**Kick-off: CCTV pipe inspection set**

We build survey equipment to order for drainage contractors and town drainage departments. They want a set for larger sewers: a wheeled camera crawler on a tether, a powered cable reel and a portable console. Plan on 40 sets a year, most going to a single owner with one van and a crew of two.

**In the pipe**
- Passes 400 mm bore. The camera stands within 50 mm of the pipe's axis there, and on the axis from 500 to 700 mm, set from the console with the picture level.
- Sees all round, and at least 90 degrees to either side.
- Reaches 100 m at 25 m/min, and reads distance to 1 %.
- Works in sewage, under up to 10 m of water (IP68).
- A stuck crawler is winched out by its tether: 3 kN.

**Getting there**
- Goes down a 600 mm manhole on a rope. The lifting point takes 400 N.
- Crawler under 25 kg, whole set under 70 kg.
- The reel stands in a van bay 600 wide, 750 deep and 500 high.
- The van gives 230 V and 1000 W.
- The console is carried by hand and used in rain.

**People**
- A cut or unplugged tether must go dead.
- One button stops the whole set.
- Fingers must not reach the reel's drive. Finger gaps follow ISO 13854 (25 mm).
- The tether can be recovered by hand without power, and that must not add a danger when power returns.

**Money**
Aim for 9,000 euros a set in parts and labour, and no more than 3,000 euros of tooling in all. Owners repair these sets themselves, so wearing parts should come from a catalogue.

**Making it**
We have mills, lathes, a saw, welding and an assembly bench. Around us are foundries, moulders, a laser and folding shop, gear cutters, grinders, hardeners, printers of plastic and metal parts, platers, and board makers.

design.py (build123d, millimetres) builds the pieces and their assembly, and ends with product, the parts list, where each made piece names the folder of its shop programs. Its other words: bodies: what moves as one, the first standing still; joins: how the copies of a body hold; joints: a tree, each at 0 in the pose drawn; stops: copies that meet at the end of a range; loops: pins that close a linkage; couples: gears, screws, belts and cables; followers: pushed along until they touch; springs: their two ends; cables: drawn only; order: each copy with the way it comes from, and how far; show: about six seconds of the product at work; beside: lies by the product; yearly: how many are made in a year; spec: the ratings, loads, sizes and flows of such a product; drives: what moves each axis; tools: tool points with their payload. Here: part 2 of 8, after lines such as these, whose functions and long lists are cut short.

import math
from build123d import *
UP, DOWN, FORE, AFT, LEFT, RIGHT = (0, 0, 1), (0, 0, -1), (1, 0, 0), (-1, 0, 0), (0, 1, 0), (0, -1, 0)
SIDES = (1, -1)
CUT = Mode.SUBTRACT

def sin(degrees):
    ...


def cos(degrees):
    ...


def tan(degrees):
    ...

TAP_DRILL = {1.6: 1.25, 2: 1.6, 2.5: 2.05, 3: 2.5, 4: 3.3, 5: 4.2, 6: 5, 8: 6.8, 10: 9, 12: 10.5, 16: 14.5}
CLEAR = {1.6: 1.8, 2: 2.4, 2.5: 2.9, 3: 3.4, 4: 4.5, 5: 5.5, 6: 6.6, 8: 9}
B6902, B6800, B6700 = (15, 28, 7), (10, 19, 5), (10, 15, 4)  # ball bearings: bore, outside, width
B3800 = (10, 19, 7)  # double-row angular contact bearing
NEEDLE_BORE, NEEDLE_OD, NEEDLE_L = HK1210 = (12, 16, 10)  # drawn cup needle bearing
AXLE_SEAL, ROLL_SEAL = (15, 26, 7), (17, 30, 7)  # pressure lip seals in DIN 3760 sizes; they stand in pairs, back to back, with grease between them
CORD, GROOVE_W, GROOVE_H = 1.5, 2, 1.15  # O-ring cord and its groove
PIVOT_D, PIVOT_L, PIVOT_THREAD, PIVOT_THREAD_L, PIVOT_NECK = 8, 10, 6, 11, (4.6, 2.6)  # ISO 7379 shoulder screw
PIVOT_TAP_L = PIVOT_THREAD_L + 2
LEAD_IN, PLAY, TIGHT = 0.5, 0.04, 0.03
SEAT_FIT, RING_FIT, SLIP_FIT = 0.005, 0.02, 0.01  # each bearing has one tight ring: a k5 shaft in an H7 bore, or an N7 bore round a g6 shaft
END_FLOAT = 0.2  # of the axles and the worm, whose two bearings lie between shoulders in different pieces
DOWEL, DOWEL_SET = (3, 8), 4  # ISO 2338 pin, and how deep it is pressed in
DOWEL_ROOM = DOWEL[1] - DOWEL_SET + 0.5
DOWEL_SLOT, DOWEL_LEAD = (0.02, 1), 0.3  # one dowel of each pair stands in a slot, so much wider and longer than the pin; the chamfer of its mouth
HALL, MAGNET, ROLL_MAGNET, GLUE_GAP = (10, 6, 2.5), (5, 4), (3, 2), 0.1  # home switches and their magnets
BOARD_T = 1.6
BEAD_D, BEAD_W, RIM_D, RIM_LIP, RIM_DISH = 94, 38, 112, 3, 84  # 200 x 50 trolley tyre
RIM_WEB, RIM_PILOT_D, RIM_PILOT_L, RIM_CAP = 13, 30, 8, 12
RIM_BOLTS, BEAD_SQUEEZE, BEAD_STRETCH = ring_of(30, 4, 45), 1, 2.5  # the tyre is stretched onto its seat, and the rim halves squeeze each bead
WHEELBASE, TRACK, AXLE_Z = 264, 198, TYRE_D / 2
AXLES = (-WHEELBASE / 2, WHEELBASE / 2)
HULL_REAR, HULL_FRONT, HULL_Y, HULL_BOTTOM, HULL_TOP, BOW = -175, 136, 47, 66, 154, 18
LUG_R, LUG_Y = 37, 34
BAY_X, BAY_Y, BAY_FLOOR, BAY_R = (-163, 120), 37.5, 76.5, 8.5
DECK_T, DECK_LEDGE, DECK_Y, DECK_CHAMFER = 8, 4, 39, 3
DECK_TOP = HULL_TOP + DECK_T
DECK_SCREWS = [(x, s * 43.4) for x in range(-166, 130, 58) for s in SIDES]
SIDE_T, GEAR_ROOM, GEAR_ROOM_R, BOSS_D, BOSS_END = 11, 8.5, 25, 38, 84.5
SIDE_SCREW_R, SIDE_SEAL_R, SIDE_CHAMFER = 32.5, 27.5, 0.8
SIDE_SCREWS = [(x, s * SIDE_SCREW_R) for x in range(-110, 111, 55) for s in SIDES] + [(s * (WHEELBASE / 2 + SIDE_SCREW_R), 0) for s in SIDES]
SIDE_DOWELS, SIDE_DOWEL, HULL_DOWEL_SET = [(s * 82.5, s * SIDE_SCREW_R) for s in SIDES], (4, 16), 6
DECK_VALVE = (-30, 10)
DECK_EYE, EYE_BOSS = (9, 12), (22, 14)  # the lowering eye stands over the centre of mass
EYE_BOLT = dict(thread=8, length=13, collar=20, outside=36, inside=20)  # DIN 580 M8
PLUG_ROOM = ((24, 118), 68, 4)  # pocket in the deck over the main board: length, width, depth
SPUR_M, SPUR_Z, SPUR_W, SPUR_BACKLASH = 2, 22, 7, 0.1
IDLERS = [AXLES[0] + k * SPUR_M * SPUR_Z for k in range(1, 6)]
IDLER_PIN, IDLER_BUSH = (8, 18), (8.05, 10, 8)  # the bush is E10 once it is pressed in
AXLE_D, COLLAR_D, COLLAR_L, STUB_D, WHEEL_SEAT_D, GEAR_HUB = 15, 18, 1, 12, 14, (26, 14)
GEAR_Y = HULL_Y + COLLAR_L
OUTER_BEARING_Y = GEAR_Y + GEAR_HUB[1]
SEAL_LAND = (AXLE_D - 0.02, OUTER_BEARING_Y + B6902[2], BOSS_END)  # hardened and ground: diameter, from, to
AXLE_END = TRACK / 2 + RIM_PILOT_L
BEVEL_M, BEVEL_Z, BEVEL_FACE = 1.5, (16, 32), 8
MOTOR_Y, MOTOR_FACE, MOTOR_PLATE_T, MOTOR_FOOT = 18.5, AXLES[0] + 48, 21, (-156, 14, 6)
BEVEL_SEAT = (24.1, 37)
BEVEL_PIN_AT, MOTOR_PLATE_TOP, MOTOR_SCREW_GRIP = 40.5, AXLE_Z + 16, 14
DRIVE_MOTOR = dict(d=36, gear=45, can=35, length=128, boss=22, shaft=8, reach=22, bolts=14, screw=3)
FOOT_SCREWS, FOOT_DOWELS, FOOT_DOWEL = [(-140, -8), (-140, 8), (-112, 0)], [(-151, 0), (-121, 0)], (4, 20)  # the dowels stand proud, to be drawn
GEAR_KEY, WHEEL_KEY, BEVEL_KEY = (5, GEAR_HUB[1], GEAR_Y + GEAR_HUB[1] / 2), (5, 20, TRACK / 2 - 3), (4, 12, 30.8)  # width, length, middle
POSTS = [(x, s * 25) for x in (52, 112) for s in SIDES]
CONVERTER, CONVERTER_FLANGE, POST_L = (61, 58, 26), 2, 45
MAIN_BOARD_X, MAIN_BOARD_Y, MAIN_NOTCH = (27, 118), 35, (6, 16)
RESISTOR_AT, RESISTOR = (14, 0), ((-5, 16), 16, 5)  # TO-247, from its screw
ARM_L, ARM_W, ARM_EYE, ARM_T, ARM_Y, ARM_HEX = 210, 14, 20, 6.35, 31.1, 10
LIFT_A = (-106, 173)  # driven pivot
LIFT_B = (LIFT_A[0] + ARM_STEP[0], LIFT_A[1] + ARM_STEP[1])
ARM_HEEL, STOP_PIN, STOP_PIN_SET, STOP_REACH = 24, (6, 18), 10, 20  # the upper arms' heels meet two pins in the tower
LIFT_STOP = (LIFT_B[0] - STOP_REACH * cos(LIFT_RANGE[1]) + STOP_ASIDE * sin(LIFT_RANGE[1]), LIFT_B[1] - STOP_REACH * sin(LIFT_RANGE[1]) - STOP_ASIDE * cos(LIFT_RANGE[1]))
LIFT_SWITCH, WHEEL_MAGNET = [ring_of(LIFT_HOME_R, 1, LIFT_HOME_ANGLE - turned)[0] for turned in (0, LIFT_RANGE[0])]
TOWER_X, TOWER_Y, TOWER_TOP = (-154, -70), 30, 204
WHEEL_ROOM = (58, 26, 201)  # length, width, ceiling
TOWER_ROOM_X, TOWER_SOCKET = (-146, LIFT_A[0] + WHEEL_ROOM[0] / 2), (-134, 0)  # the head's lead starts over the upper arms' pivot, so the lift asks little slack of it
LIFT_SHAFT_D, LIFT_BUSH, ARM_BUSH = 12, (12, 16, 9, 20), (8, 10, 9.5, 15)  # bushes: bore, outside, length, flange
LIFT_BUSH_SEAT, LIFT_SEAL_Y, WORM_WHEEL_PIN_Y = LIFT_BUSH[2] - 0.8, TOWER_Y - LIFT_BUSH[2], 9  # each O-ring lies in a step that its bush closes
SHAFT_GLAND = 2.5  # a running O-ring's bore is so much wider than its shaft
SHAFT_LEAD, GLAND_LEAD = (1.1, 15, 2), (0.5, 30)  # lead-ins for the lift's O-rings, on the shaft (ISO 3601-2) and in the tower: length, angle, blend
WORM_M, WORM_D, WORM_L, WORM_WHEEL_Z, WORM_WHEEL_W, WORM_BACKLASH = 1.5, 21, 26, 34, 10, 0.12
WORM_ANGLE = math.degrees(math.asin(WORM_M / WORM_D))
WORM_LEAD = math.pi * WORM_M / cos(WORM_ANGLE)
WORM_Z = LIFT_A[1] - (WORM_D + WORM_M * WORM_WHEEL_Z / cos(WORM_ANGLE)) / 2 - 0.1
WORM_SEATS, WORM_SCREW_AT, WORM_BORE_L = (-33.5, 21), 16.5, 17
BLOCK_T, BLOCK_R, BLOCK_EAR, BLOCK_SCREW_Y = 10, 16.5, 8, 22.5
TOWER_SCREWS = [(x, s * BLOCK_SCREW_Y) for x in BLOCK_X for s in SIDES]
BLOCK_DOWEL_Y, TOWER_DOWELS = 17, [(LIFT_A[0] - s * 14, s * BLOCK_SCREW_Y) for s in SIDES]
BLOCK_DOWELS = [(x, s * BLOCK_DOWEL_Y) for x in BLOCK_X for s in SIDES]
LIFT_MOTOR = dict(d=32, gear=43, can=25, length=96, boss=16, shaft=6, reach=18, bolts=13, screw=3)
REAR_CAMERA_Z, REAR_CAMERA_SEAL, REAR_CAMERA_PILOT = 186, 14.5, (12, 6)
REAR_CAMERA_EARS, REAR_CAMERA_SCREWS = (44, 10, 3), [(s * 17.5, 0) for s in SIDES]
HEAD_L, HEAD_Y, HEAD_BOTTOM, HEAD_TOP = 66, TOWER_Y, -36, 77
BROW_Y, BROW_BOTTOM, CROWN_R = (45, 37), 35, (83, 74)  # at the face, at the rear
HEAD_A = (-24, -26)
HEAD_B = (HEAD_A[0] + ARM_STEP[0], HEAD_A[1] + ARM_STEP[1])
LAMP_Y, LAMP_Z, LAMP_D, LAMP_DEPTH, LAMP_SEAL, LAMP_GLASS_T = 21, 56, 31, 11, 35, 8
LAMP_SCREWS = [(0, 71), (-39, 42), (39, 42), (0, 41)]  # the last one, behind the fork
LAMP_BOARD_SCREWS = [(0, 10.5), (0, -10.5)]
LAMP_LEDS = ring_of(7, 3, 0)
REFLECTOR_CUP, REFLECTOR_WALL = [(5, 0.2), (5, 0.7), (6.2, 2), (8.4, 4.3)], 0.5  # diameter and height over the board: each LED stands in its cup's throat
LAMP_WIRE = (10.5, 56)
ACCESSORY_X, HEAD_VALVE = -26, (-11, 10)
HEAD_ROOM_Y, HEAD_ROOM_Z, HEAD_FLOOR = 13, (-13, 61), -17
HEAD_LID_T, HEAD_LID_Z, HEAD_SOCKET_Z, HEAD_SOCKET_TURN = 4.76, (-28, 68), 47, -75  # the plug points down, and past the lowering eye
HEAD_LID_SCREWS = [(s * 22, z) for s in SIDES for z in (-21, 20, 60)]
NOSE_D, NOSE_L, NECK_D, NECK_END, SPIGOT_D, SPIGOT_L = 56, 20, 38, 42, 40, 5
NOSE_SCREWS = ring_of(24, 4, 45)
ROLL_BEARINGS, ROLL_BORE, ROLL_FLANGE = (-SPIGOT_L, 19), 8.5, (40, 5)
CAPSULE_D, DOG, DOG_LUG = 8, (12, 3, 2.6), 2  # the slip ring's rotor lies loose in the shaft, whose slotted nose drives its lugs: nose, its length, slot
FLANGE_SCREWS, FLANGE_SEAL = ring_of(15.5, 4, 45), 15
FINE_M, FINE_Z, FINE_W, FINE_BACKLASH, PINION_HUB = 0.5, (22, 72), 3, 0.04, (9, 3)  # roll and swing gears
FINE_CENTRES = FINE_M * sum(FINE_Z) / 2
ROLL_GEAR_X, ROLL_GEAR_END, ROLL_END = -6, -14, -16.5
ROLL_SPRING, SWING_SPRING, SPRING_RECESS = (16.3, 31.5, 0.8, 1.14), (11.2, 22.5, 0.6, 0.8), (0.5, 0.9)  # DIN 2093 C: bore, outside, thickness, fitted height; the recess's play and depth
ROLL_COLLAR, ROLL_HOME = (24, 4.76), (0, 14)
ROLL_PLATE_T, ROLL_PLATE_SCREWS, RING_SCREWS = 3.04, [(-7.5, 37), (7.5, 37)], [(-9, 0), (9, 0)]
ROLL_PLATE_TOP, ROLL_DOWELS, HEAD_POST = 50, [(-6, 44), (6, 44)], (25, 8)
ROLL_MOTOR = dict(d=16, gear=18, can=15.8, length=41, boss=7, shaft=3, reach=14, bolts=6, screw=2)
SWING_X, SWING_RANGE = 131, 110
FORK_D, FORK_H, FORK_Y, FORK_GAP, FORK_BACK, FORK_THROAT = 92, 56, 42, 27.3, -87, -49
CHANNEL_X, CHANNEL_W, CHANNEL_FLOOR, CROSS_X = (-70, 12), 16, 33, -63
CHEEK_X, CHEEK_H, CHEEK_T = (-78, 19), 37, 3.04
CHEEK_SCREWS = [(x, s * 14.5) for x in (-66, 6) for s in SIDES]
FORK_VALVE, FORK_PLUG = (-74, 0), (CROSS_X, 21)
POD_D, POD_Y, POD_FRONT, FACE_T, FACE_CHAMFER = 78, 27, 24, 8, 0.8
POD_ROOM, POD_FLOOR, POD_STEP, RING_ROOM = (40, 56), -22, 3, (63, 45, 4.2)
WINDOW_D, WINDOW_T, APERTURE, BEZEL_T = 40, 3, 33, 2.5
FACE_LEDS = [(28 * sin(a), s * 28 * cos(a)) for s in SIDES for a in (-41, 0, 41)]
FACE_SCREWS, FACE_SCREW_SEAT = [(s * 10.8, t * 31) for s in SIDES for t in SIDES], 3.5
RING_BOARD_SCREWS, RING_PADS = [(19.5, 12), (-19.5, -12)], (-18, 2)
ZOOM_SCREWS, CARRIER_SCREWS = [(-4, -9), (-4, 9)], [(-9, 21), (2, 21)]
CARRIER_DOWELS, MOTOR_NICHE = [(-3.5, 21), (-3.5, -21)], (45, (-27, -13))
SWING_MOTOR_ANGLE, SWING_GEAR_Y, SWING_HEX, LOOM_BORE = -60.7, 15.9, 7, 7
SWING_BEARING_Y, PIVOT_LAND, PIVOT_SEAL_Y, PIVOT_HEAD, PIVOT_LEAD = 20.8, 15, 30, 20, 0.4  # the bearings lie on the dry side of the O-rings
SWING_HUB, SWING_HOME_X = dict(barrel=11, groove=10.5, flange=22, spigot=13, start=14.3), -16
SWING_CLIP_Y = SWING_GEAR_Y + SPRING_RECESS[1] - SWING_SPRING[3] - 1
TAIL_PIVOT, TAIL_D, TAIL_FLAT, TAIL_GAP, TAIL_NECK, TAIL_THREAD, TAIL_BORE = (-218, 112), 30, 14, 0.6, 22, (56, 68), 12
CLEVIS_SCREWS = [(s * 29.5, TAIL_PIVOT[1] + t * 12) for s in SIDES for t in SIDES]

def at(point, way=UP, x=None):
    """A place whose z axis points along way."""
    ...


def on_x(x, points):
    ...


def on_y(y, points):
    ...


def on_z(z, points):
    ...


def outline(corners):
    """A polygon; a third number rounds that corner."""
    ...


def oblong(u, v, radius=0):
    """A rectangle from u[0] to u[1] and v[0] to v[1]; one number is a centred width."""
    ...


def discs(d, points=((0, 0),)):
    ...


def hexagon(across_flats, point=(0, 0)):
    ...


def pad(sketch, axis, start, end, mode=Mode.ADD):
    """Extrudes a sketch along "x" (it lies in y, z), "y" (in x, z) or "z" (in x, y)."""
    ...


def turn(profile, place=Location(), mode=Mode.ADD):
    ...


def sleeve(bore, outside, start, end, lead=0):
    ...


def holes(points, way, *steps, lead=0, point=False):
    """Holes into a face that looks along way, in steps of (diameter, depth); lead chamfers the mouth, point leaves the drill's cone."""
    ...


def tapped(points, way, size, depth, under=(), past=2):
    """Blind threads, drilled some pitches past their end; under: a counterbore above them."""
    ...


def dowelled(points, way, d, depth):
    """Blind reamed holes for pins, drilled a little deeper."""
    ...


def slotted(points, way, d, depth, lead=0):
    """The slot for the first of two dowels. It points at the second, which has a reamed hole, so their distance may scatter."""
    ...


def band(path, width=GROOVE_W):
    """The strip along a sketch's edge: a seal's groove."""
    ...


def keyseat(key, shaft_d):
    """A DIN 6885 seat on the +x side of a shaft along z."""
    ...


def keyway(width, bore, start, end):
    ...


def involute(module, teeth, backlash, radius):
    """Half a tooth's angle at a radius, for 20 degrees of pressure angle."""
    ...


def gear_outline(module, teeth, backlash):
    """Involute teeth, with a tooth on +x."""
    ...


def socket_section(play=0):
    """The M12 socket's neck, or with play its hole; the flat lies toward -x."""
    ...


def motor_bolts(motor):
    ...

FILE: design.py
def make_outer_rim():
    edge = BEAD_W / 2 + RIM_LIP
    with BuildPart() as rim:
        turn([(CLEAR[6], RIM_PILOT_L), (RIM_PILOT_D, RIM_PILOT_L), (RIM_PILOT_D, 0, LEAD_IN), (BEAD_D, 0, 1), (BEAD_D, BEAD_W / 2), (RIM_D, BEAD_W / 2, LEAD_IN), (RIM_D, edge, 1),
              (RIM_DISH, edge, 1), (RIM_DISH, RIM_CAP), (CLEAR[6], RIM_CAP)])
        holes(on_z(RIM_CAP, RIM_BOLTS), UP, (CLEAR[5], RIM_CAP))
    return rim.part


# ==== Crawler: hull

def deck_seal_path():
    return oblong((BAY_X[0] - 3, BAY_X[1] + 3), 2 * BAY_Y + 4, BAY_R + 3)


def side_seal_path():
    return oblong(WHEELBASE + 2 * SIDE_SEAL_R, 2 * SIDE_SEAL_R, SIDE_SEAL_R)


def make_hull():
    bore, outside, width = B6902
    with BuildPart() as hull:
        pad(oblong((HULL_REAR, HULL_FRONT), (HULL_BOTTOM, HULL_TOP)), "y", -HULL_Y, HULL_Y)
        pad(discs(2 * LUG_R, [(AXLES[1], AXLE_Z)]) & oblong((HULL_FRONT - 1, 200), (0, 200)), "y", -HULL_Y, HULL_Y)
        fillet(hull.edges().filter_by(Axis.Y).sort_by_distance((HULL_FRONT, 0, AXLE_Z + LUG_R))[0], BAY_R)
        pad(oblong((HULL_FRONT, 200), 2 * LUG_Y, BAY_R), "z", 0, HULL_TOP, CUT)
        pad(outline([(HULL_FRONT - BOW, HULL_BOTTOM), (HULL_FRONT + BOW, HULL_BOTTOM + 2 * BOW), (HULL_FRONT + BOW, HULL_BOTTOM)]), "y", -LUG_Y, LUG_Y, CUT)
        pad(oblong(BAY_X, 2 * BAY_Y, BAY_R), "z", BAY_FLOOR, HULL_TOP, CUT)
        pad(band(deck_seal_path()), "z", HULL_TOP - GROOVE_H, HULL_TOP, CUT)
        tapped(on_z(HULL_TOP, DECK_SCREWS), UP, 4, 9)
        tapped(on_z(BAY_FLOOR, FOOT_SCREWS), UP, 4, 7.1)
        dowelled(on_z(BAY_FLOOR, FOOT_DOWELS), UP, FOOT_DOWEL[0] - TIGHT, HULL_DOWEL_SET)
        tapped(on_z(BAY_FLOOR, POSTS + [RESISTOR_AT]), UP, 3, 7)
        for s in SIDES:
            y, way = s * HULL_Y, (0, s, 0)
            holes([(AXLES[0], y, AXLE_Z)], way, (outside, width + END_FLOAT / 2), (outside - 4, HULL_Y - BAY_Y + 2), lead=LEAD_IN)
            holes([(AXLES[1], y, AXLE_Z)], way, (outside, width + END_FLOAT / 2), (outside - 4, width + 1), lead=LEAD_IN)
            holes([(x, y, AXLE_Z) for x in IDLERS], way, (IDLER_PIN[0] - TIGHT, HULL_Y - BAY_Y), lead=0.3)
            tapped([(x, y, AXLE_Z + z) for x, z in SIDE_SCREWS], way, 4, 6)
            dowelled([(x, y, AXLE_Z - s * z) for x, z in SIDE_DOWELS], way, SIDE_DOWEL[0] - TIGHT, HULL_DOWEL_SET)
        tapped(on_x(HULL_REAR, CLEVIS_SCREWS), AFT, 5, 8)
        holes([(HULL_REAR, 0, TAIL_PIVOT[1])], AFT, (12, BAY_X[0] - HULL_REAR))  # M12 x 1.5 for the tail's gland, which stands inside, where a spanner reaches it
    return hull.part


def make_side_cover():
    """Gear case and outer bearings of one side; z = 0 lies on the hull."""
    seats, boss = [(x, 0) for x in AXLES], BOSS_END - HULL_Y
    with BuildPart() as cover:
        pad(oblong(WHEELBASE + 2 * LUG_R, 2 * LUG_R, LUG_R), "z", 0, SIDE_T)
        chamfer(cover.faces().sort_by(Axis.Z)[-1].edges(), SIDE_CHAMFER)
        pad(discs(BOSS_D, seats), "z", SIDE_T, boss)
        pad(oblong(WHEELBASE + 2 * GEAR_ROOM_R, 2 * GEAR_ROOM_R, GEAR_ROOM_R), "z", 0, GEAR_ROOM, CUT)
        pad(band(side_seal_path()), "z", 0, GROOVE_H, CUT)
        holes(on_z(GEAR_ROOM, seats), DOWN, (B6902[1], OUTER_BEARING_Y + B6902[2] + END_FLOAT / 2 - HULL_Y - GEAR_ROOM), (B6902[1] - 5, boss), lead=LEAD_IN)
        holes(on_z(boss, seats), UP, (AXLE_SEAL[1], 2 * AXLE_SEAL[2] + LEAD_IN), lead=LEAD_IN)
        holes(on_z(SIDE_T, SIDE_SCREWS), UP, (CLEAR[4], SIDE_T))
        holes(on_z(0, SIDE_DOWELS[1:]), DOWN, (SIDE_DOWEL[0], SIDE_T), lead=DOWEL_LEAD)
        slotted(on_z(0, SIDE_DOWELS), DOWN, SIDE_DOWEL[0], SIDE_T, DOWEL_LEAD)
    return cover.part


def make_deck():
    with BuildPart() as deck:
        pad(oblong((HULL_REAR, HULL_FRONT), 2 * HULL_Y, 2), "z", HULL_TOP, HULL_TOP + DECK_LEDGE)
        pad(oblong((HULL_REAR, HULL_FRONT), 2 * DECK_Y), "z", HULL_TOP, DECK_TOP)
        chamfer(deck.faces().sort_by(Axis.Z)[-1].edges(), DECK_CHAMFER)
        pad(oblong((LIFT_A[0] - WHEEL_ROOM[0] / 2, LIFT_A[0] + WHEEL_ROOM[0] / 2), WHEEL_ROOM[1], 6), "z", HULL_TOP, DECK_TOP, CUT)
        holes(on_z(DECK_TOP, DECK_SCREWS + TOWER_SCREWS), UP, (CLEAR[4], DECK_T))
        pad(oblong(*PLUG_ROOM[:2], BAY_R), "z", HULL_TOP, HULL_TOP + PLUG_ROOM[2], CUT)
        pad(discs(EYE_BOSS[0], [DECK_EYE]), "z", DECK_TOP, DECK_TOP + EYE_BOSS[1])
        tapped([(*DECK_EYE, DECK_TOP + EYE_BOSS[1])], UP, EYE_BOLT["thread"], EYE_BOLT["length"] + 2, past=1.6)
        dowelled(on_z(DECK_TOP, TOWER_DOWELS), UP, DOWEL[0] - TIGHT, DOWEL_SET)
        dowelled(on_z(HULL_TOP, BLOCK_DOWELS), DOWN, DOWEL[0] - TIGHT, DOWEL_SET)
        holes([(*DECK_VALVE, DECK_TOP)], UP, (6, DECK_T))
    return deck.part


# ==== Crawler: wheel drive

def axle_profile(inner_end, over):
    """over: what is left on the seals' land for grinding. The wheel's seat is thinner than the land, so no lip meets its key seat."""
    seat, (land, start, end) = AXLE_D + SEAT_FIT, SEAL_LAND
    ground = [(seat + over, end)] if over else [(seat, start), (land, start), (land, end)]
    return inner_end + [(seat, HULL_Y), (COLLAR_D, HULL_Y), (COLLAR_D, GEAR_Y), (seat + over, GEAR_Y), *ground,
                        (WHEEL_SEAT_D - 0.02, TRACK / 2 - RIM_WEB), (WHEEL_SEAT_D - 0.02, AXLE_END, 1), (0, AXLE_END)]


def make_front_axle(over=0):
    start = HULL_Y - B6902[2]
    with BuildPart() as axle:
        turn(axle_profile([(0, start), (AXLE_D + SEAT_FIT, start, LEAD_IN)], over))
        tapped([(0, 0, AXLE_END)], UP, 6, 14)
        for key, d in ((GEAR_KEY, AXLE_D), (WHEEL_KEY, WHEEL_SEAT_D)):
            keyseat(key, d)
    return axle.part


def make_rear_axle(over=0):
    stub, (clip, shoulder) = STUB_D - 0.02, BEVEL_SEAT
    with BuildPart() as axle:
        turn(axle_profile([(0, clip - 3), (stub, clip - 3, LEAD_IN), (stub, clip - 1.1), (11.5, clip - 1.1), (11.5, clip), (stub, clip), (stub, shoulder), (AXLE_D + SEAT_FIT, shoulder, LEAD_IN)], over))
        tapped([(0, 0, AXLE_END)], UP, 6, 14)
        for key, d in ((GEAR_KEY, AXLE_D), (WHEEL_KEY, WHEEL_SEAT_D), (BEVEL_KEY, STUB_D)):
            keyseat(key, d)
    return axle.part


def make_axle_gear(cut=True):
    hub_d, length = GEAR_HUB
    with BuildPart() as gear:
        pad(gear_outline(SPUR_M, SPUR_Z, SPUR_BACKLASH) if cut else discs(SPUR_M * (SPUR_Z + 2)), "z", 0, SPUR_W)
        pad(discs(hub_d), "z", SPUR_W, length - 0.5)
        pad(discs(COLLAR_D + 1), "z", SPUR_W, length)
        holes([(0, 0, 0)], DOWN, (AXLE_D + 0.02, length), lead=0.3)
        if cut:
            keyway(GEAR_KEY[0], AXLE_D, 0, length)
    return gear.part


def make_idler(cut=True):
    with BuildPart() as gear:
        pad(gear_outline(SPUR_M, SPUR_Z, SPUR_BACKLASH) if cut else discs(SPUR_M * (SPUR_Z + 2)), "z", 0, SPUR_W)
        holes([(0, 0, SPUR_W)], UP, (IDLER_BUSH[1], SPUR_W), lead=0.3)
    return gear.part


def bevel_gear(teeth, mate, hub_d, hub, bore):
    """A straight bevel gear with its apex at the origin and a tooth on +x."""
    cone, pitch = math.degrees(math.atan2(teeth, mate)), BEVEL_M * teeth / 2
    far, virtual = pitch / sin(cone), teeth / cos(cone)
    toe = 1 - BEVEL_FACE / far

    def section(height, scale):  # diameter and z, at a height over the pitch cone
        return 2 * scale * (pitch + height * cos(cone)), scale * (far * cos(cone) - height * sin(cone))

    def gap(scale):
        points = []
        for side in SIDES:
            for height in (-1.25, -0.6, 0, 0.5, 1.1)[::side]:
                radius = BEVEL_M * (virtual / 2 + height)
                angle = side * (180 / virtual - involute(BEVEL_M, virtual, 0.12, radius))
                d, z = section(radius * cos(angle) - BEVEL_M * virtual / 2, scale)
                points.append((d / 2, scale * radius * sin(angle), z))
        d, z = section(2 * BEVEL_M, scale)
        return Wire.make_polygon(points[:5] + [(d / 2, 0, z)] + points[5:])

    front, back = section(-1.8 * BEVEL_M, toe), section(-2.2 * BEVEL_M, 1)
    with BuildPart() as gear:
        turn([(bore, front[1]), front, section(BEVEL_M, toe), section(BEVEL_M, 1), back, (bore, back[1])])
        space = Solid.make_loft([gap(toe - 0.05), gap(1.05)], ruled=True)
        add([space.rotate(Axis.Z, (k + 0.5) * 360 / teeth) for k in range(teeth)], mode=CUT)
        turn(sleeve(bore, hub_d, *hub))
    return gear.part


def make_bevel_wheel():
    hub = [y - MOTOR_Y for y in BEVEL_SEAT]
    with BuildPart() as wheel:
        add(bevel_gear(*BEVEL_Z[::-1], 22, hub, STUB_D))
        keyway(BEVEL_KEY[0], STUB_D, *hub)
    return wheel.part


def make_bevel_pinion():
    """Its ground hub runs in a needle cup right behind the teeth."""
    with BuildPart() as pinion:
        add(bevel_gear(*BEVEL_Z, HK1210[0], (24, BEVEL_PIN_AT + 4), DRIVE_MOTOR["shaft"]).rotate(Axis.Z, 180 / BEVEL_Z[0]))
        holes([(10, 0, BEVEL_PIN_AT)], FORE, (3 - TIGHT, 20))
    return pinion.part


def make_motor_plate():
    back, (toe, foot_y, foot_t) = MOTOR_FACE - MOTOR_PLATE_T, MOTOR_FOOT
    with BuildPart() as plate:
        pad(oblong(2 * BAY_Y - 1, (BAY_FLOOR, MOTOR_PLATE_TOP)), "x", back, MOTOR_FACE)
        pad(outline([(toe, -foot_y, 4), (back, -foot_y), (back, -foot_y - 6), (back + 1, -foot_y - 6), (back + 1, foot_y + 6), (back, foot_y + 6), (back, foot_y), (toe, foot_y, 4)]), "z", BAY_FLOOR, BAY_FLOOR + foot_t)
        fillet([e for e in plate.edges().filter_by(Axis.Z) if abs(e.center().X - back) + abs(abs(e.center().Y) - foot_y) < 1e-3], 6)
        for s in SIDES:
            holes([(MOTOR_FACE, s * MOTOR_Y, AXLE_Z)], FORE, (DRIVE_MOTOR["boss"], 2.5), (HK1210[1] + 0.5, MOTOR_PLATE_T - HK1210[2]), (HK1210[1] - RING_FIT, MOTOR_PLATE_T), lead=LEAD_IN)
            holes([(AXLES[0] + BEVEL_PIN_AT, s * MOTOR_Y, MOTOR_PLATE_TOP)], UP, (5, MOTOR_PLATE_TOP - BAY_FLOOR))  # the pinion's pin is driven in and out through it
            holes([(back, s * MOTOR_Y + u, AXLE_Z + v) for u, v in motor_bolts(DRIVE_MOTOR)], AFT, (6, MOTOR_PLATE_T - MOTOR_SCREW_GRIP), (CLEAR[3], MOTOR_PLATE_T))
        holes(on_z(BAY_FLOOR + foot_t, FOOT_SCREWS), UP, (CLEAR[4], foot_t))
        holes(on_z(BAY_FLOOR + foot_t, FOOT_DOWELS[1:]), UP, (FOOT_DOWEL[0], foot_t))
        slotted(on_z(BAY_FLOOR + foot_t, FOOT_DOWELS), UP, FOOT_DOWEL[0], foot_t)
    return plate.part


def make_converter():
    middle = (POSTS[0][0] + POSTS[-1][0]) / 2
    with BuildPart() as converter:
        pad(oblong((POSTS[0][0] - 4, POSTS[-1][0] + 4), CONVERTER[1], 3), "z", 0, CONVERTER_FLANGE)
        pad(oblong((middle - CONVERTER[0] / 2, middle + CONVERTER[0] / 2), CONVERTER[1], 3) - discs(10, POSTS), "z", 0, CONVERTER[2])
        holes(on_z(CONVERTER_FLANGE, POSTS), UP, (CLEAR[3], CONVERTER_FLANGE))
    return converter.part


def make_brake_resistor():
    with BuildPart() as resistor:
        pad(oblong(*RESISTOR[:2], 0.5), "z", 0, RESISTOR[2])
        holes([(0, 0, RESISTOR[2])], UP, (3.6, RESISTOR[2]))
    return resistor.part


def make_standoff(length, stud):
    with BuildPart() as post:
        pad(hexagon(5.5), "z", 0, length)
        holes([(0, 0, length)], UP, (3, 8))
        if stud:
            turn(sleeve(0, 3, -stud, 0))
        else:
            holes([(0, 0, 0)], DOWN, (3, 8))
    return post.part


def make_main_board():
    with BuildPart() as board:
        pad(oblong(MAIN_BOARD_X, 2 * MAIN_BOARD_Y, 7), "z", 0, BOARD_T)
        pad(oblong((MAIN_BOARD_X[1] - MAIN_NOTCH[0], MAIN_BOARD_X[1] + 5), MAIN_NOTCH[1], 2), "z", 0, BOARD_T, CUT)
        holes(on_z(BOARD_T, POSTS), UP, (3.2, BOARD_T))
    return board.part


# ==== Crawler: lift

def tower_seal_path():
    return oblong((TOWER_ROOM_X[0] - 3, TOWER_ROOM_X[1] + 3), WHEEL_ROOM[1] + 6, 9)


def make_lift_tower():
    (rear, front), (_, width, ceiling), (lead, angle) = TOWER_X, WHEEL_ROOM, GLAND_LEAD
    gland = LIFT_SHAFT_D + SHAFT_GLAND
    with BuildPart() as tower:
        pad(outline([(rear, DECK_TOP), (front, DECK_TOP), (front, TOWER_TOP, 3), (rear, TOWER_TOP, 6)]), "y", -TOWER_Y, TOWER_Y)
        pad(oblong(TOWER_ROOM_X, width, 6), "z", DECK_TOP, ceiling, CUT)
        pad(socket_section(0.1).moved(Pos(*TOWER_SOCKET)), "z", ceiling, TOWER_TOP, CUT)
        pad(band(tower_seal_path()), "z", DECK_TOP, DECK_TOP + GROOVE_H, CUT)
        tapped(on_z(DECK_TOP, TOWER_SCREWS), DOWN, 4, 10.5, under=[(8.2, GROOVE_H)])  # these screws come out of the hull, so each has an O-ring
        dowelled(on_z(DECK_TOP, TOWER_DOWELS[1:]), DOWN, DOWEL[0], DOWEL_ROOM)
        slotted(on_z(DECK_TOP, TOWER_DOWELS), DOWN, DOWEL[0], DOWEL_ROOM, DOWEL_LEAD)
        for s in SIDES:
            holes(on_y(s * TOWER_Y, [LIFT_A]), (0, s, 0), (LIFT_BUSH[1], LIFT_BUSH_SEAT), (gland, TOWER_Y - LIFT_SEAL_Y + GROOVE_W / 2), (LIFT_SHAFT_D + 0.2, TOWER_Y), lead=LEAD_IN)
            turn([(0, 0), (gland + 2 * lead * tan(angle), 0), (gland, -lead), (0, -lead)], at((LIFT_A[0], s * (TOWER_Y - LIFT_BUSH_SEAT), LIFT_A[1]), (0, s, 0)), CUT)
            dowelled(on_y(s * TOWER_Y, [LIFT_STOP]), (0, s, 0), STOP_PIN[0] - TIGHT, STOP_PIN_SET)
            tapped(on_y(s * TOWER_Y, [LIFT_B]), (0, s, 0), PIVOT_THREAD, PIVOT_TAP_L, past=1.5)
        holes([(rear, 0, REAR_CAMERA_Z)], AFT, (REAR_CAMERA_PILOT[0] + 0.1, TOWER_ROOM_X[0] - rear), lead=0.3)
        tapped([(rear, y, REAR_CAMERA_Z + z) for y, z in REAR_CAMERA_SCREWS], AFT, 3, 6.5)
    return tower.part

def make_rear_camera():
    (pilot, pilot_l), (length, width, ear) = REAR_CAMERA_PILOT, REAR_CAMERA_EARS
    with BuildPart() as camera:
        turn([(0, -pilot_l), (pilot, -pilot_l, 0.6), (pilot, 0), (20, 0), (20, 12, 1), (12, 12), (11, 11), (0, 11)])
        pad(oblong(length, width, width / 2), "z", 0, ear)
        pad(band(discs(REAR_CAMERA_SEAL + CORD)), "z", 0, GROOVE_H, CUT)
        holes(on_z(ear, REAR_CAMERA_SCREWS), UP, (CLEAR[3], ear))
    return camera.part


def make_lift_shaft():
    """Its O-rings go on greased: they pass clear of the hexagons, and ride up a cone behind each shoulder."""
    d, end, (lead, angle, blend) = LIFT_SHAFT_D - PLAY, ARM_Y + ARM_T - 0.3, SHAFT_LEAD
    nose = d / 2 - lead * tan(angle)
    half = [(d / 2, ARM_Y - lead, blend), (nose, ARM_Y), (nose, end - LEAD_IN), (nose - LEAD_IN, end), (0, end)]
    with BuildPart() as shaft:
        revolve(Plane.XZ * outline(half + [(r, -z, *radius) for r, z, *radius in half[::-1]]), Axis.Z)
        for s in SIDES:
            pad(discs(2 * d) - hexagon(ARM_HEX - PLAY), "z", s * ARM_Y, s * end, CUT)
            tapped([(0, 0, s * end)], (0, 0, s), 5, 10.5)
        holes([(0, d, s * WORM_WHEEL_PIN_Y) for s in SIDES], LEFT, (4, 2 * d))
    return shaft.part


def throat(z):
    """How far the wheel's tooth gaps rise beside its middle, as they wrap round the worm."""
    tip = WORM_D / 2 + WORM_M
    return tip - math.sqrt(tip ** 2 - z ** 2)


def make_worm_wheel():
    """Throated, so that it meets the worm along a line; like the bevel gears it comes from the gear maker, bored and drilled."""
    hub, module, half = WHEEL_ROOM[1] / 2 - 0.5, WORM_M / cos(WORM_ANGLE), WORM_WHEEL_W / 2
    pitch = module * WORM_WHEEL_Z / 2

    def gap(z):
        root, tip, lean = pitch - 1.25 * module + throat(z), pitch + 1.2 * module, math.degrees(z * tan(WORM_ANGLE) / pitch)
        flanks = [[Vector(r, 0, z).rotate(Axis.Z, lean + s * (180 / WORM_WHEEL_Z - involute(module, WORM_WHEEL_Z, WORM_BACKLASH - 2 * throat(z) * tan(20), r))) for r in (root, (root + tip) / 2, tip)] for s in SIDES]
        return Wire([Edge.make_three_point_arc(*flanks[0]), Edge.make_line(flanks[0][2], flanks[1][2]), Edge.make_three_point_arc(*flanks[1][::-1]), Edge.make_line(flanks[1][0], flanks[0][0])])

    with BuildPart() as wheel:
        turn(sleeve(0, 2 * (pitch + module), -half, half))
        turn(sleeve(0, 24, -hub, hub, LEAD_IN))
        holes([(0, 0, hub)], UP, (LIFT_SHAFT_D, 2 * hub), lead=LEAD_IN)
        space = Solid.make_loft([gap(z) for z in (-half - 0.2, 0, half + 0.2)])
        add([space.rotate(Axis.Z, (k + 0.5) * 360 / WORM_WHEEL_Z) for k in range(WORM_WHEEL_Z)], mode=CUT)
        holes([(0, 13, s * WORM_WHEEL_PIN_Y) for s in SIDES], LEFT, (4 - TIGHT, 26))
        holes([(*WHEEL_MAGNET, -half)], DOWN, (MAGNET[0] + GLUE_GAP, MAGNET[1] / 2), point=True)
    return wheel.part


def make_worm(cut=True):
    (rear, front), journal, tip, root = WORM_SEATS, B3800[0] + SEAT_FIT, WORM_D + 2 * WORM_M, WORM_D - 2.5 * WORM_M
    end = front + B3800[2]
    with BuildPart() as worm:
        turn([(0, rear - B3800[2]), (journal, rear - B3800[2], LEAD_IN), (journal, rear), (12.5, rear), (12.5, -WORM_L / 2), (tip, -WORM_L / 2, 1), (tip, WORM_L / 2, 1), (17, WORM_L / 2), (17, front - 1),
              (12.5, front - 1), (12.5, front), (journal, front), (journal, end, LEAD_IN), (0, end)])
        holes([(0, 0, end)], UP, (LIFT_MOTOR["shaft"], WORM_BORE_L), (LIFT_MOTOR["shaft"] - 0.2, WORM_BORE_L + 1), lead=0.3, point=True)
        if cut:
            half = [WORM_LEAD / 4 + (d - WORM_D) / 2 * tan(20) for d in (root, tip + 0.4)]
            space = Face(Wire.make_polygon([(root / 2, 0, -half[0]), (tip / 2 + 0.2, 0, -half[1]), (tip / 2 + 0.2, 0, half[1]), (root / 2, 0, half[0])]))
            groove = Solid.sweep(space, Edge.make_helix(WORM_LEAD, WORM_LEAD, WORM_D / 2), is_frenet=True)
            for k in range(-4, 4):
                add(groove.moved(Pos(0, 0, k * WORM_LEAD)), mode=CUT)
            holes([(9, 0, WORM_SCREW_AT)], FORE, (4, 9))
    return worm.part


def make_worm_block():
    """Hangs under the deck and carries one end of the worm; the front one also takes the motor."""
    top = HULL_TOP - WORM_Z
    with BuildPart() as block:
        pad(outline([(-BLOCK_SCREW_Y - 5, top), (-BLOCK_SCREW_Y - 5, top - BLOCK_EAR), (-BLOCK_R, top - BLOCK_EAR, 2), (-BLOCK_R, 0), (BLOCK_R, 0), (BLOCK_R, top - BLOCK_EAR, 2), (BLOCK_SCREW_Y + 5, top - BLOCK_EAR), (BLOCK_SCREW_Y + 5, top)]), "z", 0, BLOCK_T)
        pad(discs(2 * BLOCK_R) & oblong(40, (-20, 0)), "z", 0, BLOCK_T)
        holes([(0, 0, 0)], DOWN, (B3800[1], B3800[2] + END_FLOAT / 2), (LIFT_MOTOR["boss"], BLOCK_T), lead=0.3)
        holes(on_z(0, motor_bolts(LIFT_MOTOR)), DOWN, (CLEAR[3], BLOCK_T))
        holes([(s * BLOCK_SCREW_Y, top, BLOCK_T / 2) for s in SIDES], LEFT, (CLEAR[4], BLOCK_EAR))
        dowels = [(s * BLOCK_DOWEL_Y, top, BLOCK_T / 2) for s in SIDES]
        dowelled(dowels[1:], LEFT, DOWEL[0], DOWEL_ROOM)
        slotted(dowels, LEFT, DOWEL[0], DOWEL_ROOM, DOWEL_LEAD)
    return block.part


def arm_outline(heel=0):
    with BuildSketch(mode=Mode.PRIVATE) as arm:
        add(oblong((-heel, ARM_L), ARM_W, 2))
        add(discs(ARM_EYE, [(0, 0), (ARM_L, 0)]))
        fillet([v for v in arm.vertices() if abs(abs(v.Y) - ARM_W / 2) < 1e-3 and v.X > -ARM_EYE / 2], 10)
    return arm.sketch


def make_lower_arm():
    with BuildPart() as arm:
        pad(arm_outline(), "z", 0, ARM_T)
        pad(hexagon(ARM_HEX), "z", 0, ARM_T, CUT)
        holes([(ARM_L, 0, ARM_T)], UP, (ARM_BUSH[1], ARM_T))
    return arm.part


def make_upper_arm():
    with BuildPart() as arm:
        pad(arm_outline(ARM_HEEL), "z", 0, ARM_T)
        holes([(0, 0, ARM_T), (ARM_L, 0, ARM_T)], UP, (ARM_BUSH[1], ARM_T))
    return arm.part


# ==== Crawler: lamp head and roll drive

def head_seal_path():
    return oblong(2 * HEAD_ROOM_Y + 6, (HEAD_ROOM_Z[0] - 3, HEAD_ROOM_Z[1] + 3), 9)


def brow_corners():
    return [(BROW_Y[0], BROW_BOTTOM, 6), (BROW_Y[0], HEAD_TOP, 18), (-BROW_Y[0], HEAD_TOP, 18), (-BROW_Y[0], BROW_BOTTOM, 6)]


def make_lamp_head():
    lamps = [(s * LAMP_Y, LAMP_Z) for s in SIDES]
    with BuildPart() as head:
        pad(outline([(-HEAD_Y, HEAD_BOTTOM, 6), (HEAD_Y, HEAD_BOTTOM, 6), (HEAD_Y, BROW_BOTTOM, 8.5), *brow_corners(), (-HEAD_Y, BROW_BOTTOM, 8.5)]), "x", -HEAD_L, 0)
        turn([(0, -HEAD_L), (2 * CROWN_R[1], -HEAD_L), (2 * CROWN_R[0], 0), (0, 0)], at((0, 0, 0), FORE), Mode.INTERSECT)
        pad(outline([(0.1, BROW_Y[0] + 0.5), (-HEAD_L, BROW_Y[1]), (-HEAD_L, -BROW_Y[1]), (0.1, -BROW_Y[0] - 0.5)]), "z", HEAD_BOTTOM, HEAD_TOP, Mode.INTERSECT)
        pad(oblong(2 * HEAD_ROOM_Y, HEAD_ROOM_Z, 6), "x", -HEAD_L, HEAD_FLOOR, CUT)
        pad(band(head_seal_path()), "x", -HEAD_L, GROOVE_H - HEAD_L, CUT)
        holes([(0, 0, 0)], FORE, (SPIGOT_D, 1 - HEAD_FLOOR), lead=0.8)
        holes([(HEAD_FLOOR, 0, FINE_CENTRES)], AFT, (19, -HEAD_FLOOR - SPIGOT_L - 0.5))
        holes(on_x(0, lamps), FORE, (LAMP_D, LAMP_DEPTH), lead=0.3)
        for lamp in lamps:
            pad(band(discs(LAMP_SEAL + CORD, [lamp])), "x", -GROOVE_H, 0, CUT)
            tapped([(-LAMP_DEPTH, lamp[0] + u, lamp[1] + v) for u, v in LAMP_BOARD_SCREWS], FORE, 2, 4)
        holes([(-LAMP_DEPTH, s * LAMP_WIRE[0], LAMP_WIRE[1]) for s in SIDES], FORE, (5, 10))
        tapped(on_x(0, LAMP_SCREWS), FORE, 3, 8.5)
        tapped(on_x(0, NOSE_SCREWS), FORE, 3, 7)
        dowelled(on_x(HEAD_FLOOR, ROLL_DOWELS), AFT, DOWEL[0] - TIGHT, DOWEL_SET)
        tapped(on_x(HEAD_FLOOR, ROLL_PLATE_SCREWS), AFT, 3, 6)
        tapped(on_x(-HEAD_L, HEAD_LID_SCREWS), AFT, 3, 6)
        for s in SIDES:
            tapped(on_y(s * HEAD_Y, [HEAD_A, HEAD_B]), (0, s, 0), PIVOT_THREAD, PIVOT_TAP_L, past=1.5)
        holes(on_y(-HEAD_Y, [HEAD_VALVE]), RIGHT, (6, HEAD_Y - HEAD_ROOM_Y))
        holes([(ACCESSORY_X, 0, HEAD_TOP)], UP, (8, 9.5), (TAP_DRILL[8], 12), lead=3, point=True)  # M8 for an extra lamp; the crawler hangs from the deck's eye only
    return head.part


def make_lamp_glass():
    with BuildPart() as glass:
        pad(outline([(y, z - LAMP_Z, r) for y, z, r in brow_corners()]), "z", 0, LAMP_GLASS_T)
        holes([(y, z - LAMP_Z, LAMP_GLASS_T) for y, z in LAMP_SCREWS], UP, (CLEAR[3], LAMP_GLASS_T))
    return glass.part


def make_lamp_board():
    with BuildPart() as board:
        pad(discs(LAMP_D - 1), "z", 0, BOARD_T)
        holes(on_z(BOARD_T, LAMP_BOARD_SCREWS), UP, (2.2, BOARD_T))
    return board.part


def make_reflector():
    height = LAMP_DEPTH - BOARD_T - 0.3  # clear of the glass, which must seat on its O-rings
    with BuildPart() as reflector:
        turn([(LAMP_D - 2.4, 0), (LAMP_D - 0.2, 0), (LAMP_D - 0.2, height), (0, height), (0, 3), (LAMP_D - 2.4, 3)])
        for led in LAMP_LEDS:
            turn([(0, REFLECTOR_CUP[0][1]), *[(d + 2 * REFLECTOR_WALL, z) for d, z in REFLECTOR_CUP], (0, REFLECTOR_CUP[-1][1])], Pos(*led))
            turn([(0, REFLECTOR_CUP[0][1]), *REFLECTOR_CUP, (11.6, height), (0, height)], Pos(*led), CUT)
    return reflector.part


def make_head_lid():
    with BuildPart() as lid:
        pad(oblong(2 * HEAD_Y, HEAD_LID_Z, 7), "z", 0, HEAD_LID_T)
        holes(on_z(HEAD_LID_T, HEAD_LID_SCREWS), UP, (CLEAR[3], HEAD_LID_T))
        pad(socket_section(0.15).moved(Location((0, HEAD_SOCKET_Z), HEAD_SOCKET_TURN)), "z", 0, HEAD_LID_T, CUT)
    return lid.part


def make_roll_nose():
    spigot, groove, seat, (rear, front) = SPIGOT_D - PLAY, SPIGOT_D - 2 * GROOVE_H, B6902[1] - RING_FIT, ROLL_BEARINGS
    seal = NECK_END - 2 * ROLL_SEAL[2] - LEAD_IN
    with BuildPart() as nose:
        turn([(seat, rear, LEAD_IN), (spigot, rear, LEAD_IN), (spigot, -3.5), (groove, -3.5), (groove, -1.5), (spigot, -1.5), (spigot, 0), (NOSE_D, 0, LEAD_IN), (NOSE_D, NOSE_L, 0.8), (NECK_D, NOSE_L), (NECK_D, NECK_END, 1),
              (ROLL_SEAL[1], NECK_END, LEAD_IN), (ROLL_SEAL[1], seal), (seat, seal), (seat, front), (seat - 4, front), (seat - 4, rear + B6902[2]), (seat, rear + B6902[2])])
        holes(on_z(NOSE_L, NOSE_SCREWS), UP, (6, 6), (CLEAR[3], NOSE_L))
    return nose.part


def make_roll_shaft(over=0):
    """over: what is left on the seals' land and the flange's rim for grinding."""
    seat, land, back, shoulder = B6902[0] - SLIP_FIT, ROLL_SEAL[0] + over, SWING_X + FORK_BACK, ROLL_BEARINGS[1] + B6902[2]
    flange, face, end = ROLL_FLANGE[0] - PLAY + over, back + ROLL_FLANGE[1], ROLL_END - DOG[1]
    with BuildPart() as shaft:
        turn([(ROLL_BORE, end, 0.3), (DOG[0], end, 0.3), (DOG[0], ROLL_END), (seat, ROLL_END, LEAD_IN), (seat, ROLL_GEAR_END - 1), (14.3, ROLL_GEAR_END - 1), (14.3, ROLL_GEAR_END + 0.1), (seat, ROLL_GEAR_END + 0.1),
              (seat, shoulder), (land, shoulder, LEAD_IN), (land, back), (flange, back), (flange, face, LEAD_IN), (ROLL_BORE, face, 1)])
        holes(on_z(face, FLANGE_SCREWS), UP, (4, ROLL_FLANGE[1]))
        pad(oblong(seat, DOG[2]), "z", end, ROLL_END, CUT)
        pad(oblong((B6902[0] / 2 - 0.5, seat), seat), "z", ROLL_GEAR_END, ROLL_GEAR_END + ROLL_COLLAR[1], CUT)
    return shaft.part


def make_roll_gear(cut=True):
    back = ROLL_GEAR_X - FINE_W
    with BuildPart() as gear:
        pad(gear_outline(FINE_M, FINE_Z[1], FINE_BACKLASH) if cut else discs(FINE_M * (FINE_Z[1] + 2)), "z", back, ROLL_GEAR_X)
        pad(discs(19), "z", ROLL_GEAR_X, ROLL_BEARINGS[0])
        holes([(0, 0, back)], DOWN, (ROLL_SPRING[1] + SPRING_RECESS[0], SPRING_RECESS[1]))
        holes([(0, 0, ROLL_BEARINGS[0])], UP, (B6902[0] + 0.02, ROLL_BEARINGS[0] - back), lead=0.3)
    return gear.part


def make_roll_collar():
    """Backs the roll clutch's spring, and carries the home magnet."""
    outside, thickness = ROLL_COLLAR
    with BuildPart() as collar:
        pad(discs(outside) + oblong(7, (0, ROLL_HOME[1] + 3.2), 3.5), "z", 0, thickness)
        holes([(0, 0, thickness)], UP, (B6902[0], thickness))
        holes([(*ROLL_HOME, thickness)], UP, (ROLL_MAGNET[0] + GLUE_GAP, thickness))
        holes([(outside / 2, 0, thickness / 2)], FORE, (3, outside / 2))
    return collar.part


def make_pinion(cut=True):
    hub_d, hub_l = PINION_HUB
    with BuildPart() as pinion:
        pad(gear_outline(FINE_M, FINE_Z[0], FINE_BACKLASH) if cut else discs(FINE_M * (FINE_Z[0] + 2)), "z", 0, FINE_W)
        pad(discs(hub_d), "z", -hub_l, 0)
        holes([(0, 0, -hub_l)], DOWN, (3, hub_l + FINE_W), lead=0.2)
        if cut:
            holes([(hub_d, 0, -hub_l / 2)], FORE, (2, hub_d))
    return pinion.part


def make_roll_plate():
    """Carries the roll motor and the slip ring."""
    with BuildPart() as plate:
        pad(oblong(2 * HEAD_ROOM_Y - 0.6, (HEAD_ROOM_Z[0] + 0.3, ROLL_PLATE_TOP), 6), "z", 0, ROLL_PLATE_T)
        pad(discs(DOG[0] + 1) + discs(5, [ROLL_HOME]), "z", 0, ROLL_PLATE_T, CUT)
        holes(on_z(ROLL_PLATE_T, ROLL_DOWELS[1:]), UP, (DOWEL[0], ROLL_PLATE_T))
        slotted(on_z(ROLL_PLATE_T, ROLL_DOWELS), UP, DOWEL[0], ROLL_PLATE_T)
        holes([(0, FINE_CENTRES, ROLL_PLATE_T)], UP, (ROLL_MOTOR["boss"], ROLL_PLATE_T))
        holes([(u, FINE_CENTRES + v, ROLL_PLATE_T) for u, v in motor_bolts(ROLL_MOTOR)], UP, (CLEAR[2], ROLL_PLATE_T))
        holes(on_z(ROLL_PLATE_T, ROLL_PLATE_SCREWS), UP, (CLEAR[3], ROLL_PLATE_T))
        holes(on_z(ROLL_PLATE_T, RING_SCREWS), UP, (2, ROLL_PLATE_T))
    return plate.part


def make_head_board():
    """Joins the head's lead to the plugs of lamps, roll motor, slip ring and home switch; the lamps' leads pass its corners."""
    half, low, high = HEAD_ROOM_Y - 0.4, ROLL_PLATE_SCREWS[0][1] - 4, HEAD_ROOM_Z[1] - 0.5
    with BuildPart() as board:
        pad(outline([(-half, low), (half, low), (half, high - 10), (half - 6.5, high), (6.5 - half, high), (-half, high - 10)]), "z", 0, BOARD_T)
        holes(on_z(BOARD_T, ROLL_PLATE_SCREWS), UP, (3.2, BOARD_T))
    return board.part


def make_capsule_stator():
    with BuildPart() as stator:
        turn([(CAPSULE_D + 0.1, 0), (24, 0), (24, 2), (12.5, 2), (12.5, 20, 0.5), (0, 20), (0, 12), (CAPSULE_D + 0.1, 12)])
        holes(on_z(2, RING_SCREWS), UP, (CLEAR[2], 2))
    return stator.part


def make_capsule_rotor():
    with BuildPart() as rotor:
        turn([(5, -9), (CAPSULE_D, -9, 0.3), (CAPSULE_D, 11.9), (0, 11.9), (0, -4), (5, -4)])
        pad(oblong(DOG_LUG, (-DOG[1], -0.3), 0.6), "x", -DOG[0] / 2, DOG[0] / 2)
    return rotor.part


# ==== Crawler: fork and lens housing

def cheek_seal_path():
    return oblong((CHANNEL_X[0] - 2.5, CHANNEL_X[1] + 2.5), CHANNEL_W + 5, 6)


def make_fork(cut=True):
    recess = FORK_BACK + ROLL_FLANGE[1]
    with BuildPart() as fork:
        turn([(0, FORK_BACK), (FORK_D, FORK_BACK, 1), (FORK_D, FORK_H / 2), (0, FORK_H / 2)], at((0, 0, 0), FORE))
        holes([(FORK_BACK, 0, 0)], AFT, (ROLL_FLANGE[0], ROLL_FLANGE[1]), (10, CROSS_X + 5 - FORK_BACK), lead=LEAD_IN, point=True)
        if cut:
            pad(oblong((FORK_BACK, 0), FORK_H) + discs(FORK_H), "y", -FORK_Y, FORK_Y, Mode.INTERSECT)
            pad(oblong((FORK_THROAT, FORK_H), 2 * FORK_GAP, 8.5), "z", -FORK_H, FORK_H, CUT)
            pad(band(discs(FLANGE_SEAL + CORD)), "x", recess, recess + GROOVE_H, CUT)
            holes(on_x(FORK_THROAT, FLANGE_SCREWS), FORE, (8, 12.5), (CLEAR[4], FORK_THROAT - recess))
            for s in SIDES:
                pad(oblong(CHANNEL_X, CHANNEL_W, 3.5), "y", s * CHANNEL_FLOOR, s * FORK_Y, CUT)
                pad(band(cheek_seal_path()), "y", s * (FORK_Y - GROOVE_H), s * FORK_Y, CUT)
                holes([(0, s * CHANNEL_FLOOR, 0)], (0, s, 0), (PIVOT_LAND, CHANNEL_FLOOR - FORK_GAP), lead=PIVOT_LEAD)
                tapped(on_y(s * FORK_Y, CHEEK_SCREWS), (0, s, 0), 3, 6.5)
            holes([(CROSS_X, -CHANNEL_FLOOR, 0)], RIGHT, (10, 2 * CHANNEL_FLOOR))
            holes([(SWING_HOME_X, -CHANNEL_FLOOR, 0)], RIGHT, (MAGNET[0] + GLUE_GAP, MAGNET[1]))
            holes(on_z(FORK_H / 2, [FORK_VALVE]), UP, (14, 1.5), (6, 9), (TAP_DRILL[6], FORK_H / 2))
            holes(on_z(FORK_H / 2, [FORK_PLUG]), UP, (14, 3), (6, 12), (TAP_DRILL[6], FORK_H / 2))
    return fork.part


def make_cheek_cover():
    with BuildPart() as cover:
        pad(oblong(CHEEK_X, CHEEK_H, 9), "z", 0, CHEEK_T)
        holes(on_z(CHEEK_T, CHEEK_SCREWS), UP, (CLEAR[3], CHEEK_T))
    return cover.part


def pivot(bore, end):
    """Slides into the fork; the channel holds its flats, and the cheek's cover its head."""
    d, land, shoulder, top = B6700[0] - SLIP_FIT, PIVOT_LAND - 0.02, SWING_BEARING_Y + B6700[2], FORK_Y - 0.05
    groove, low, high = PIVOT_LAND - 2 * GROOVE_H, PIVOT_SEAL_Y - GROOVE_W / 2, PIVOT_SEAL_Y + GROOVE_W / 2
    turn([(bore, end), (d, end, LEAD_IN), (d, shoulder), (d + 1.5, shoulder), (d + 1.5, shoulder + 0.3), (land, shoulder + 0.3, PIVOT_LEAD), (land, low), (groove, low), (groove, high), (land, high),
          (land, CHANNEL_FLOOR), (PIVOT_HEAD, CHANNEL_FLOOR), (PIVOT_HEAD, top, 0.3), (bore, top)])
    pad(discs(2 * PIVOT_HEAD) - oblong(3 * PIVOT_HEAD, CHANNEL_W - 0.06), "z", CHANNEL_FLOOR, FORK_Y, CUT)


def make_gear_pivot():
    with BuildPart() as pin:
        pivot(0, SWING_CLIP_Y)
        pad(discs(20) - hexagon(SWING_HEX - PLAY), "z", SWING_CLIP_Y, SWING_BEARING_Y - 0.2, CUT)
        tapped([(0, 0, FORK_Y)], UP, 4, 8)  # for drawing it out
    return pin.part


def make_loom_pivot(cut=True):
    with BuildPart() as pin:
        pivot(LOOM_BORE, POD_ROOM[0] / 2 + 0.3)
        if cut:
            pad(oblong(2 * PIVOT_HEAD, LOOM_BORE + 1), "z", CHANNEL_FLOOR + 1.5, FORK_Y, CUT)
    return pin.part


def make_swing_hub(cut=True):
    """Carries the swing gear and its clutch; its spigot rests in the housing's wall until the pivot comes."""
    barrel, groove, flange, spigot, start = SWING_HUB.values()
    seat, wall, end = SWING_GEAR_Y + FINE_W, POD_ROOM[0] / 2 - 0.15, SWING_BEARING_Y - 0.2
    with BuildPart() as hub:
        turn([(0, start), (barrel - TIGHT, start, 0.2), (barrel - TIGHT, SWING_CLIP_Y), (groove, SWING_CLIP_Y), (groove, SWING_CLIP_Y + 1.1), (barrel - TIGHT, SWING_CLIP_Y + 1.1), (barrel - TIGHT, seat),
              (flange, seat), (flange, wall), (spigot - 0.2, wall), (spigot - 0.2, end, 0.2), (0, end)])
        holes([(0, 0, end)], UP, (SWING_HEX - 0.1, end - start), lead=0.8)
        if cut:
            pad(hexagon(SWING_HEX), "z", start, end, CUT)
    return hub.part


def make_swing_gear(cut=True):
    with BuildPart() as gear:
        pad(gear_outline(FINE_M, FINE_Z[1], FINE_BACKLASH) if cut else discs(FINE_M * (FINE_Z[1] + 2)), "z", 0, FINE_W)
        holes([(0, 0, 0)], DOWN, (SWING_SPRING[1] + SPRING_RECESS[0], SPRING_RECESS[1]), (SWING_HUB["barrel"], FINE_W))
    return gear.part


def pod_outline(inset=0, corner=0):
    with BuildSketch(mode=Mode.PRIVATE) as sketch:
        Circle(POD_D / 2 - inset)
        Rectangle(2 * (POD_Y - inset), POD_D, mode=Mode.INTERSECT)
        if corner:
            fillet(sketch.vertices(), corner)
    return sketch.sketch


def ring_outline(gap):
    """The LED ring's room, less a gap."""
    with BuildSketch(mode=Mode.PRIVATE) as sketch:
        Circle(RING_ROOM[0] / 2 + 0.5 - gap)
        Rectangle(RING_ROOM[1] - 2 * gap, POD_D, mode=Mode.INTERSECT)
        with Locations(*FACE_SCREWS):
            Circle(3 + gap, mode=CUT)
        fillet(sketch.vertices(), 1.7)
    return sketch.sketch


def make_lens_housing():
    with BuildPart() as pod:
        pad(pod_outline(), "x", -POD_D, POD_FRONT)
        pad(oblong((0, POD_FRONT), POD_D + 1) + discs(POD_D + 1), "y", -POD_Y, POD_Y, Mode.INTERSECT)
        pad(oblong(*POD_ROOM, 6), "x", POD_FLOOR, POD_FRONT, CUT)
        pad(oblong(*POD_ROOM, 2.5), "x", POD_STEP, POD_FRONT, CUT)
        pad(oblong(*MOTOR_NICHE, 2.5), "x", POD_STEP, POD_FRONT, CUT)
        pad(ring_outline(0), "x", POD_FRONT - RING_ROOM[2], POD_FRONT, CUT)
        pad(band(pod_outline(2.3, 5)), "x", POD_FRONT - GROOVE_H, POD_FRONT, CUT)
        tapped(on_x(POD_FRONT, FACE_SCREWS), FORE, 3, 6.5)
        tapped(on_x(POD_FLOOR, CARRIER_SCREWS), FORE, 3, 5.5)
        dowelled(on_x(POD_FLOOR, CARRIER_DOWELS), FORE, DOWEL[0] - TIGHT, DOWEL_SET)
        holes(on_x(POD_FLOOR, ZOOM_SCREWS), FORE, (5, 2.5), point=True)
        for s in SIDES:
            holes([(0, s * POD_Y, 0)], (0, s, 0), (PIVOT_LAND + SHAFT_GLAND, POD_Y - SWING_BEARING_Y - B6700[2]), (B6700[1] - RING_FIT / 2, POD_Y - SWING_BEARING_Y),
                  (SWING_HUB["spigot"], POD_Y - POD_ROOM[0] / 2), lead=0.3)
    return pod.part


def make_face_plate():
    with BuildPart() as plate:
        pad(pod_outline(), "z", 0, FACE_T)
        chamfer(plate.faces().sort_by(Axis.Z)[-1].edges(), FACE_CHAMFER)
        holes([(0, 0, FACE_T)], UP, (WINDOW_D, BEZEL_T + WINDOW_T), (APERTURE, FACE_T), lead=0.3)
        holes(on_z(FACE_T, FACE_LEDS), UP, (7, 4.5), (5.5, FACE_T), lead=2.5)
        holes(on_z(FACE_T, FACE_SCREWS), UP, (6.5, FACE_T - FACE_SCREW_SEAT), (CLEAR[3], FACE_T))
        tapped(on_z(0, RING_BOARD_SCREWS), DOWN, 2, 4)
    return plate.part


def make_bezel():
    with BuildPart() as bezel:
        turn([(APERTURE, 0), (WINDOW_D + 0.08, 0, 0.3), (WINDOW_D + 0.08, BEZEL_T), (APERTURE, BEZEL_T, 1.5)])
    return bezel.part
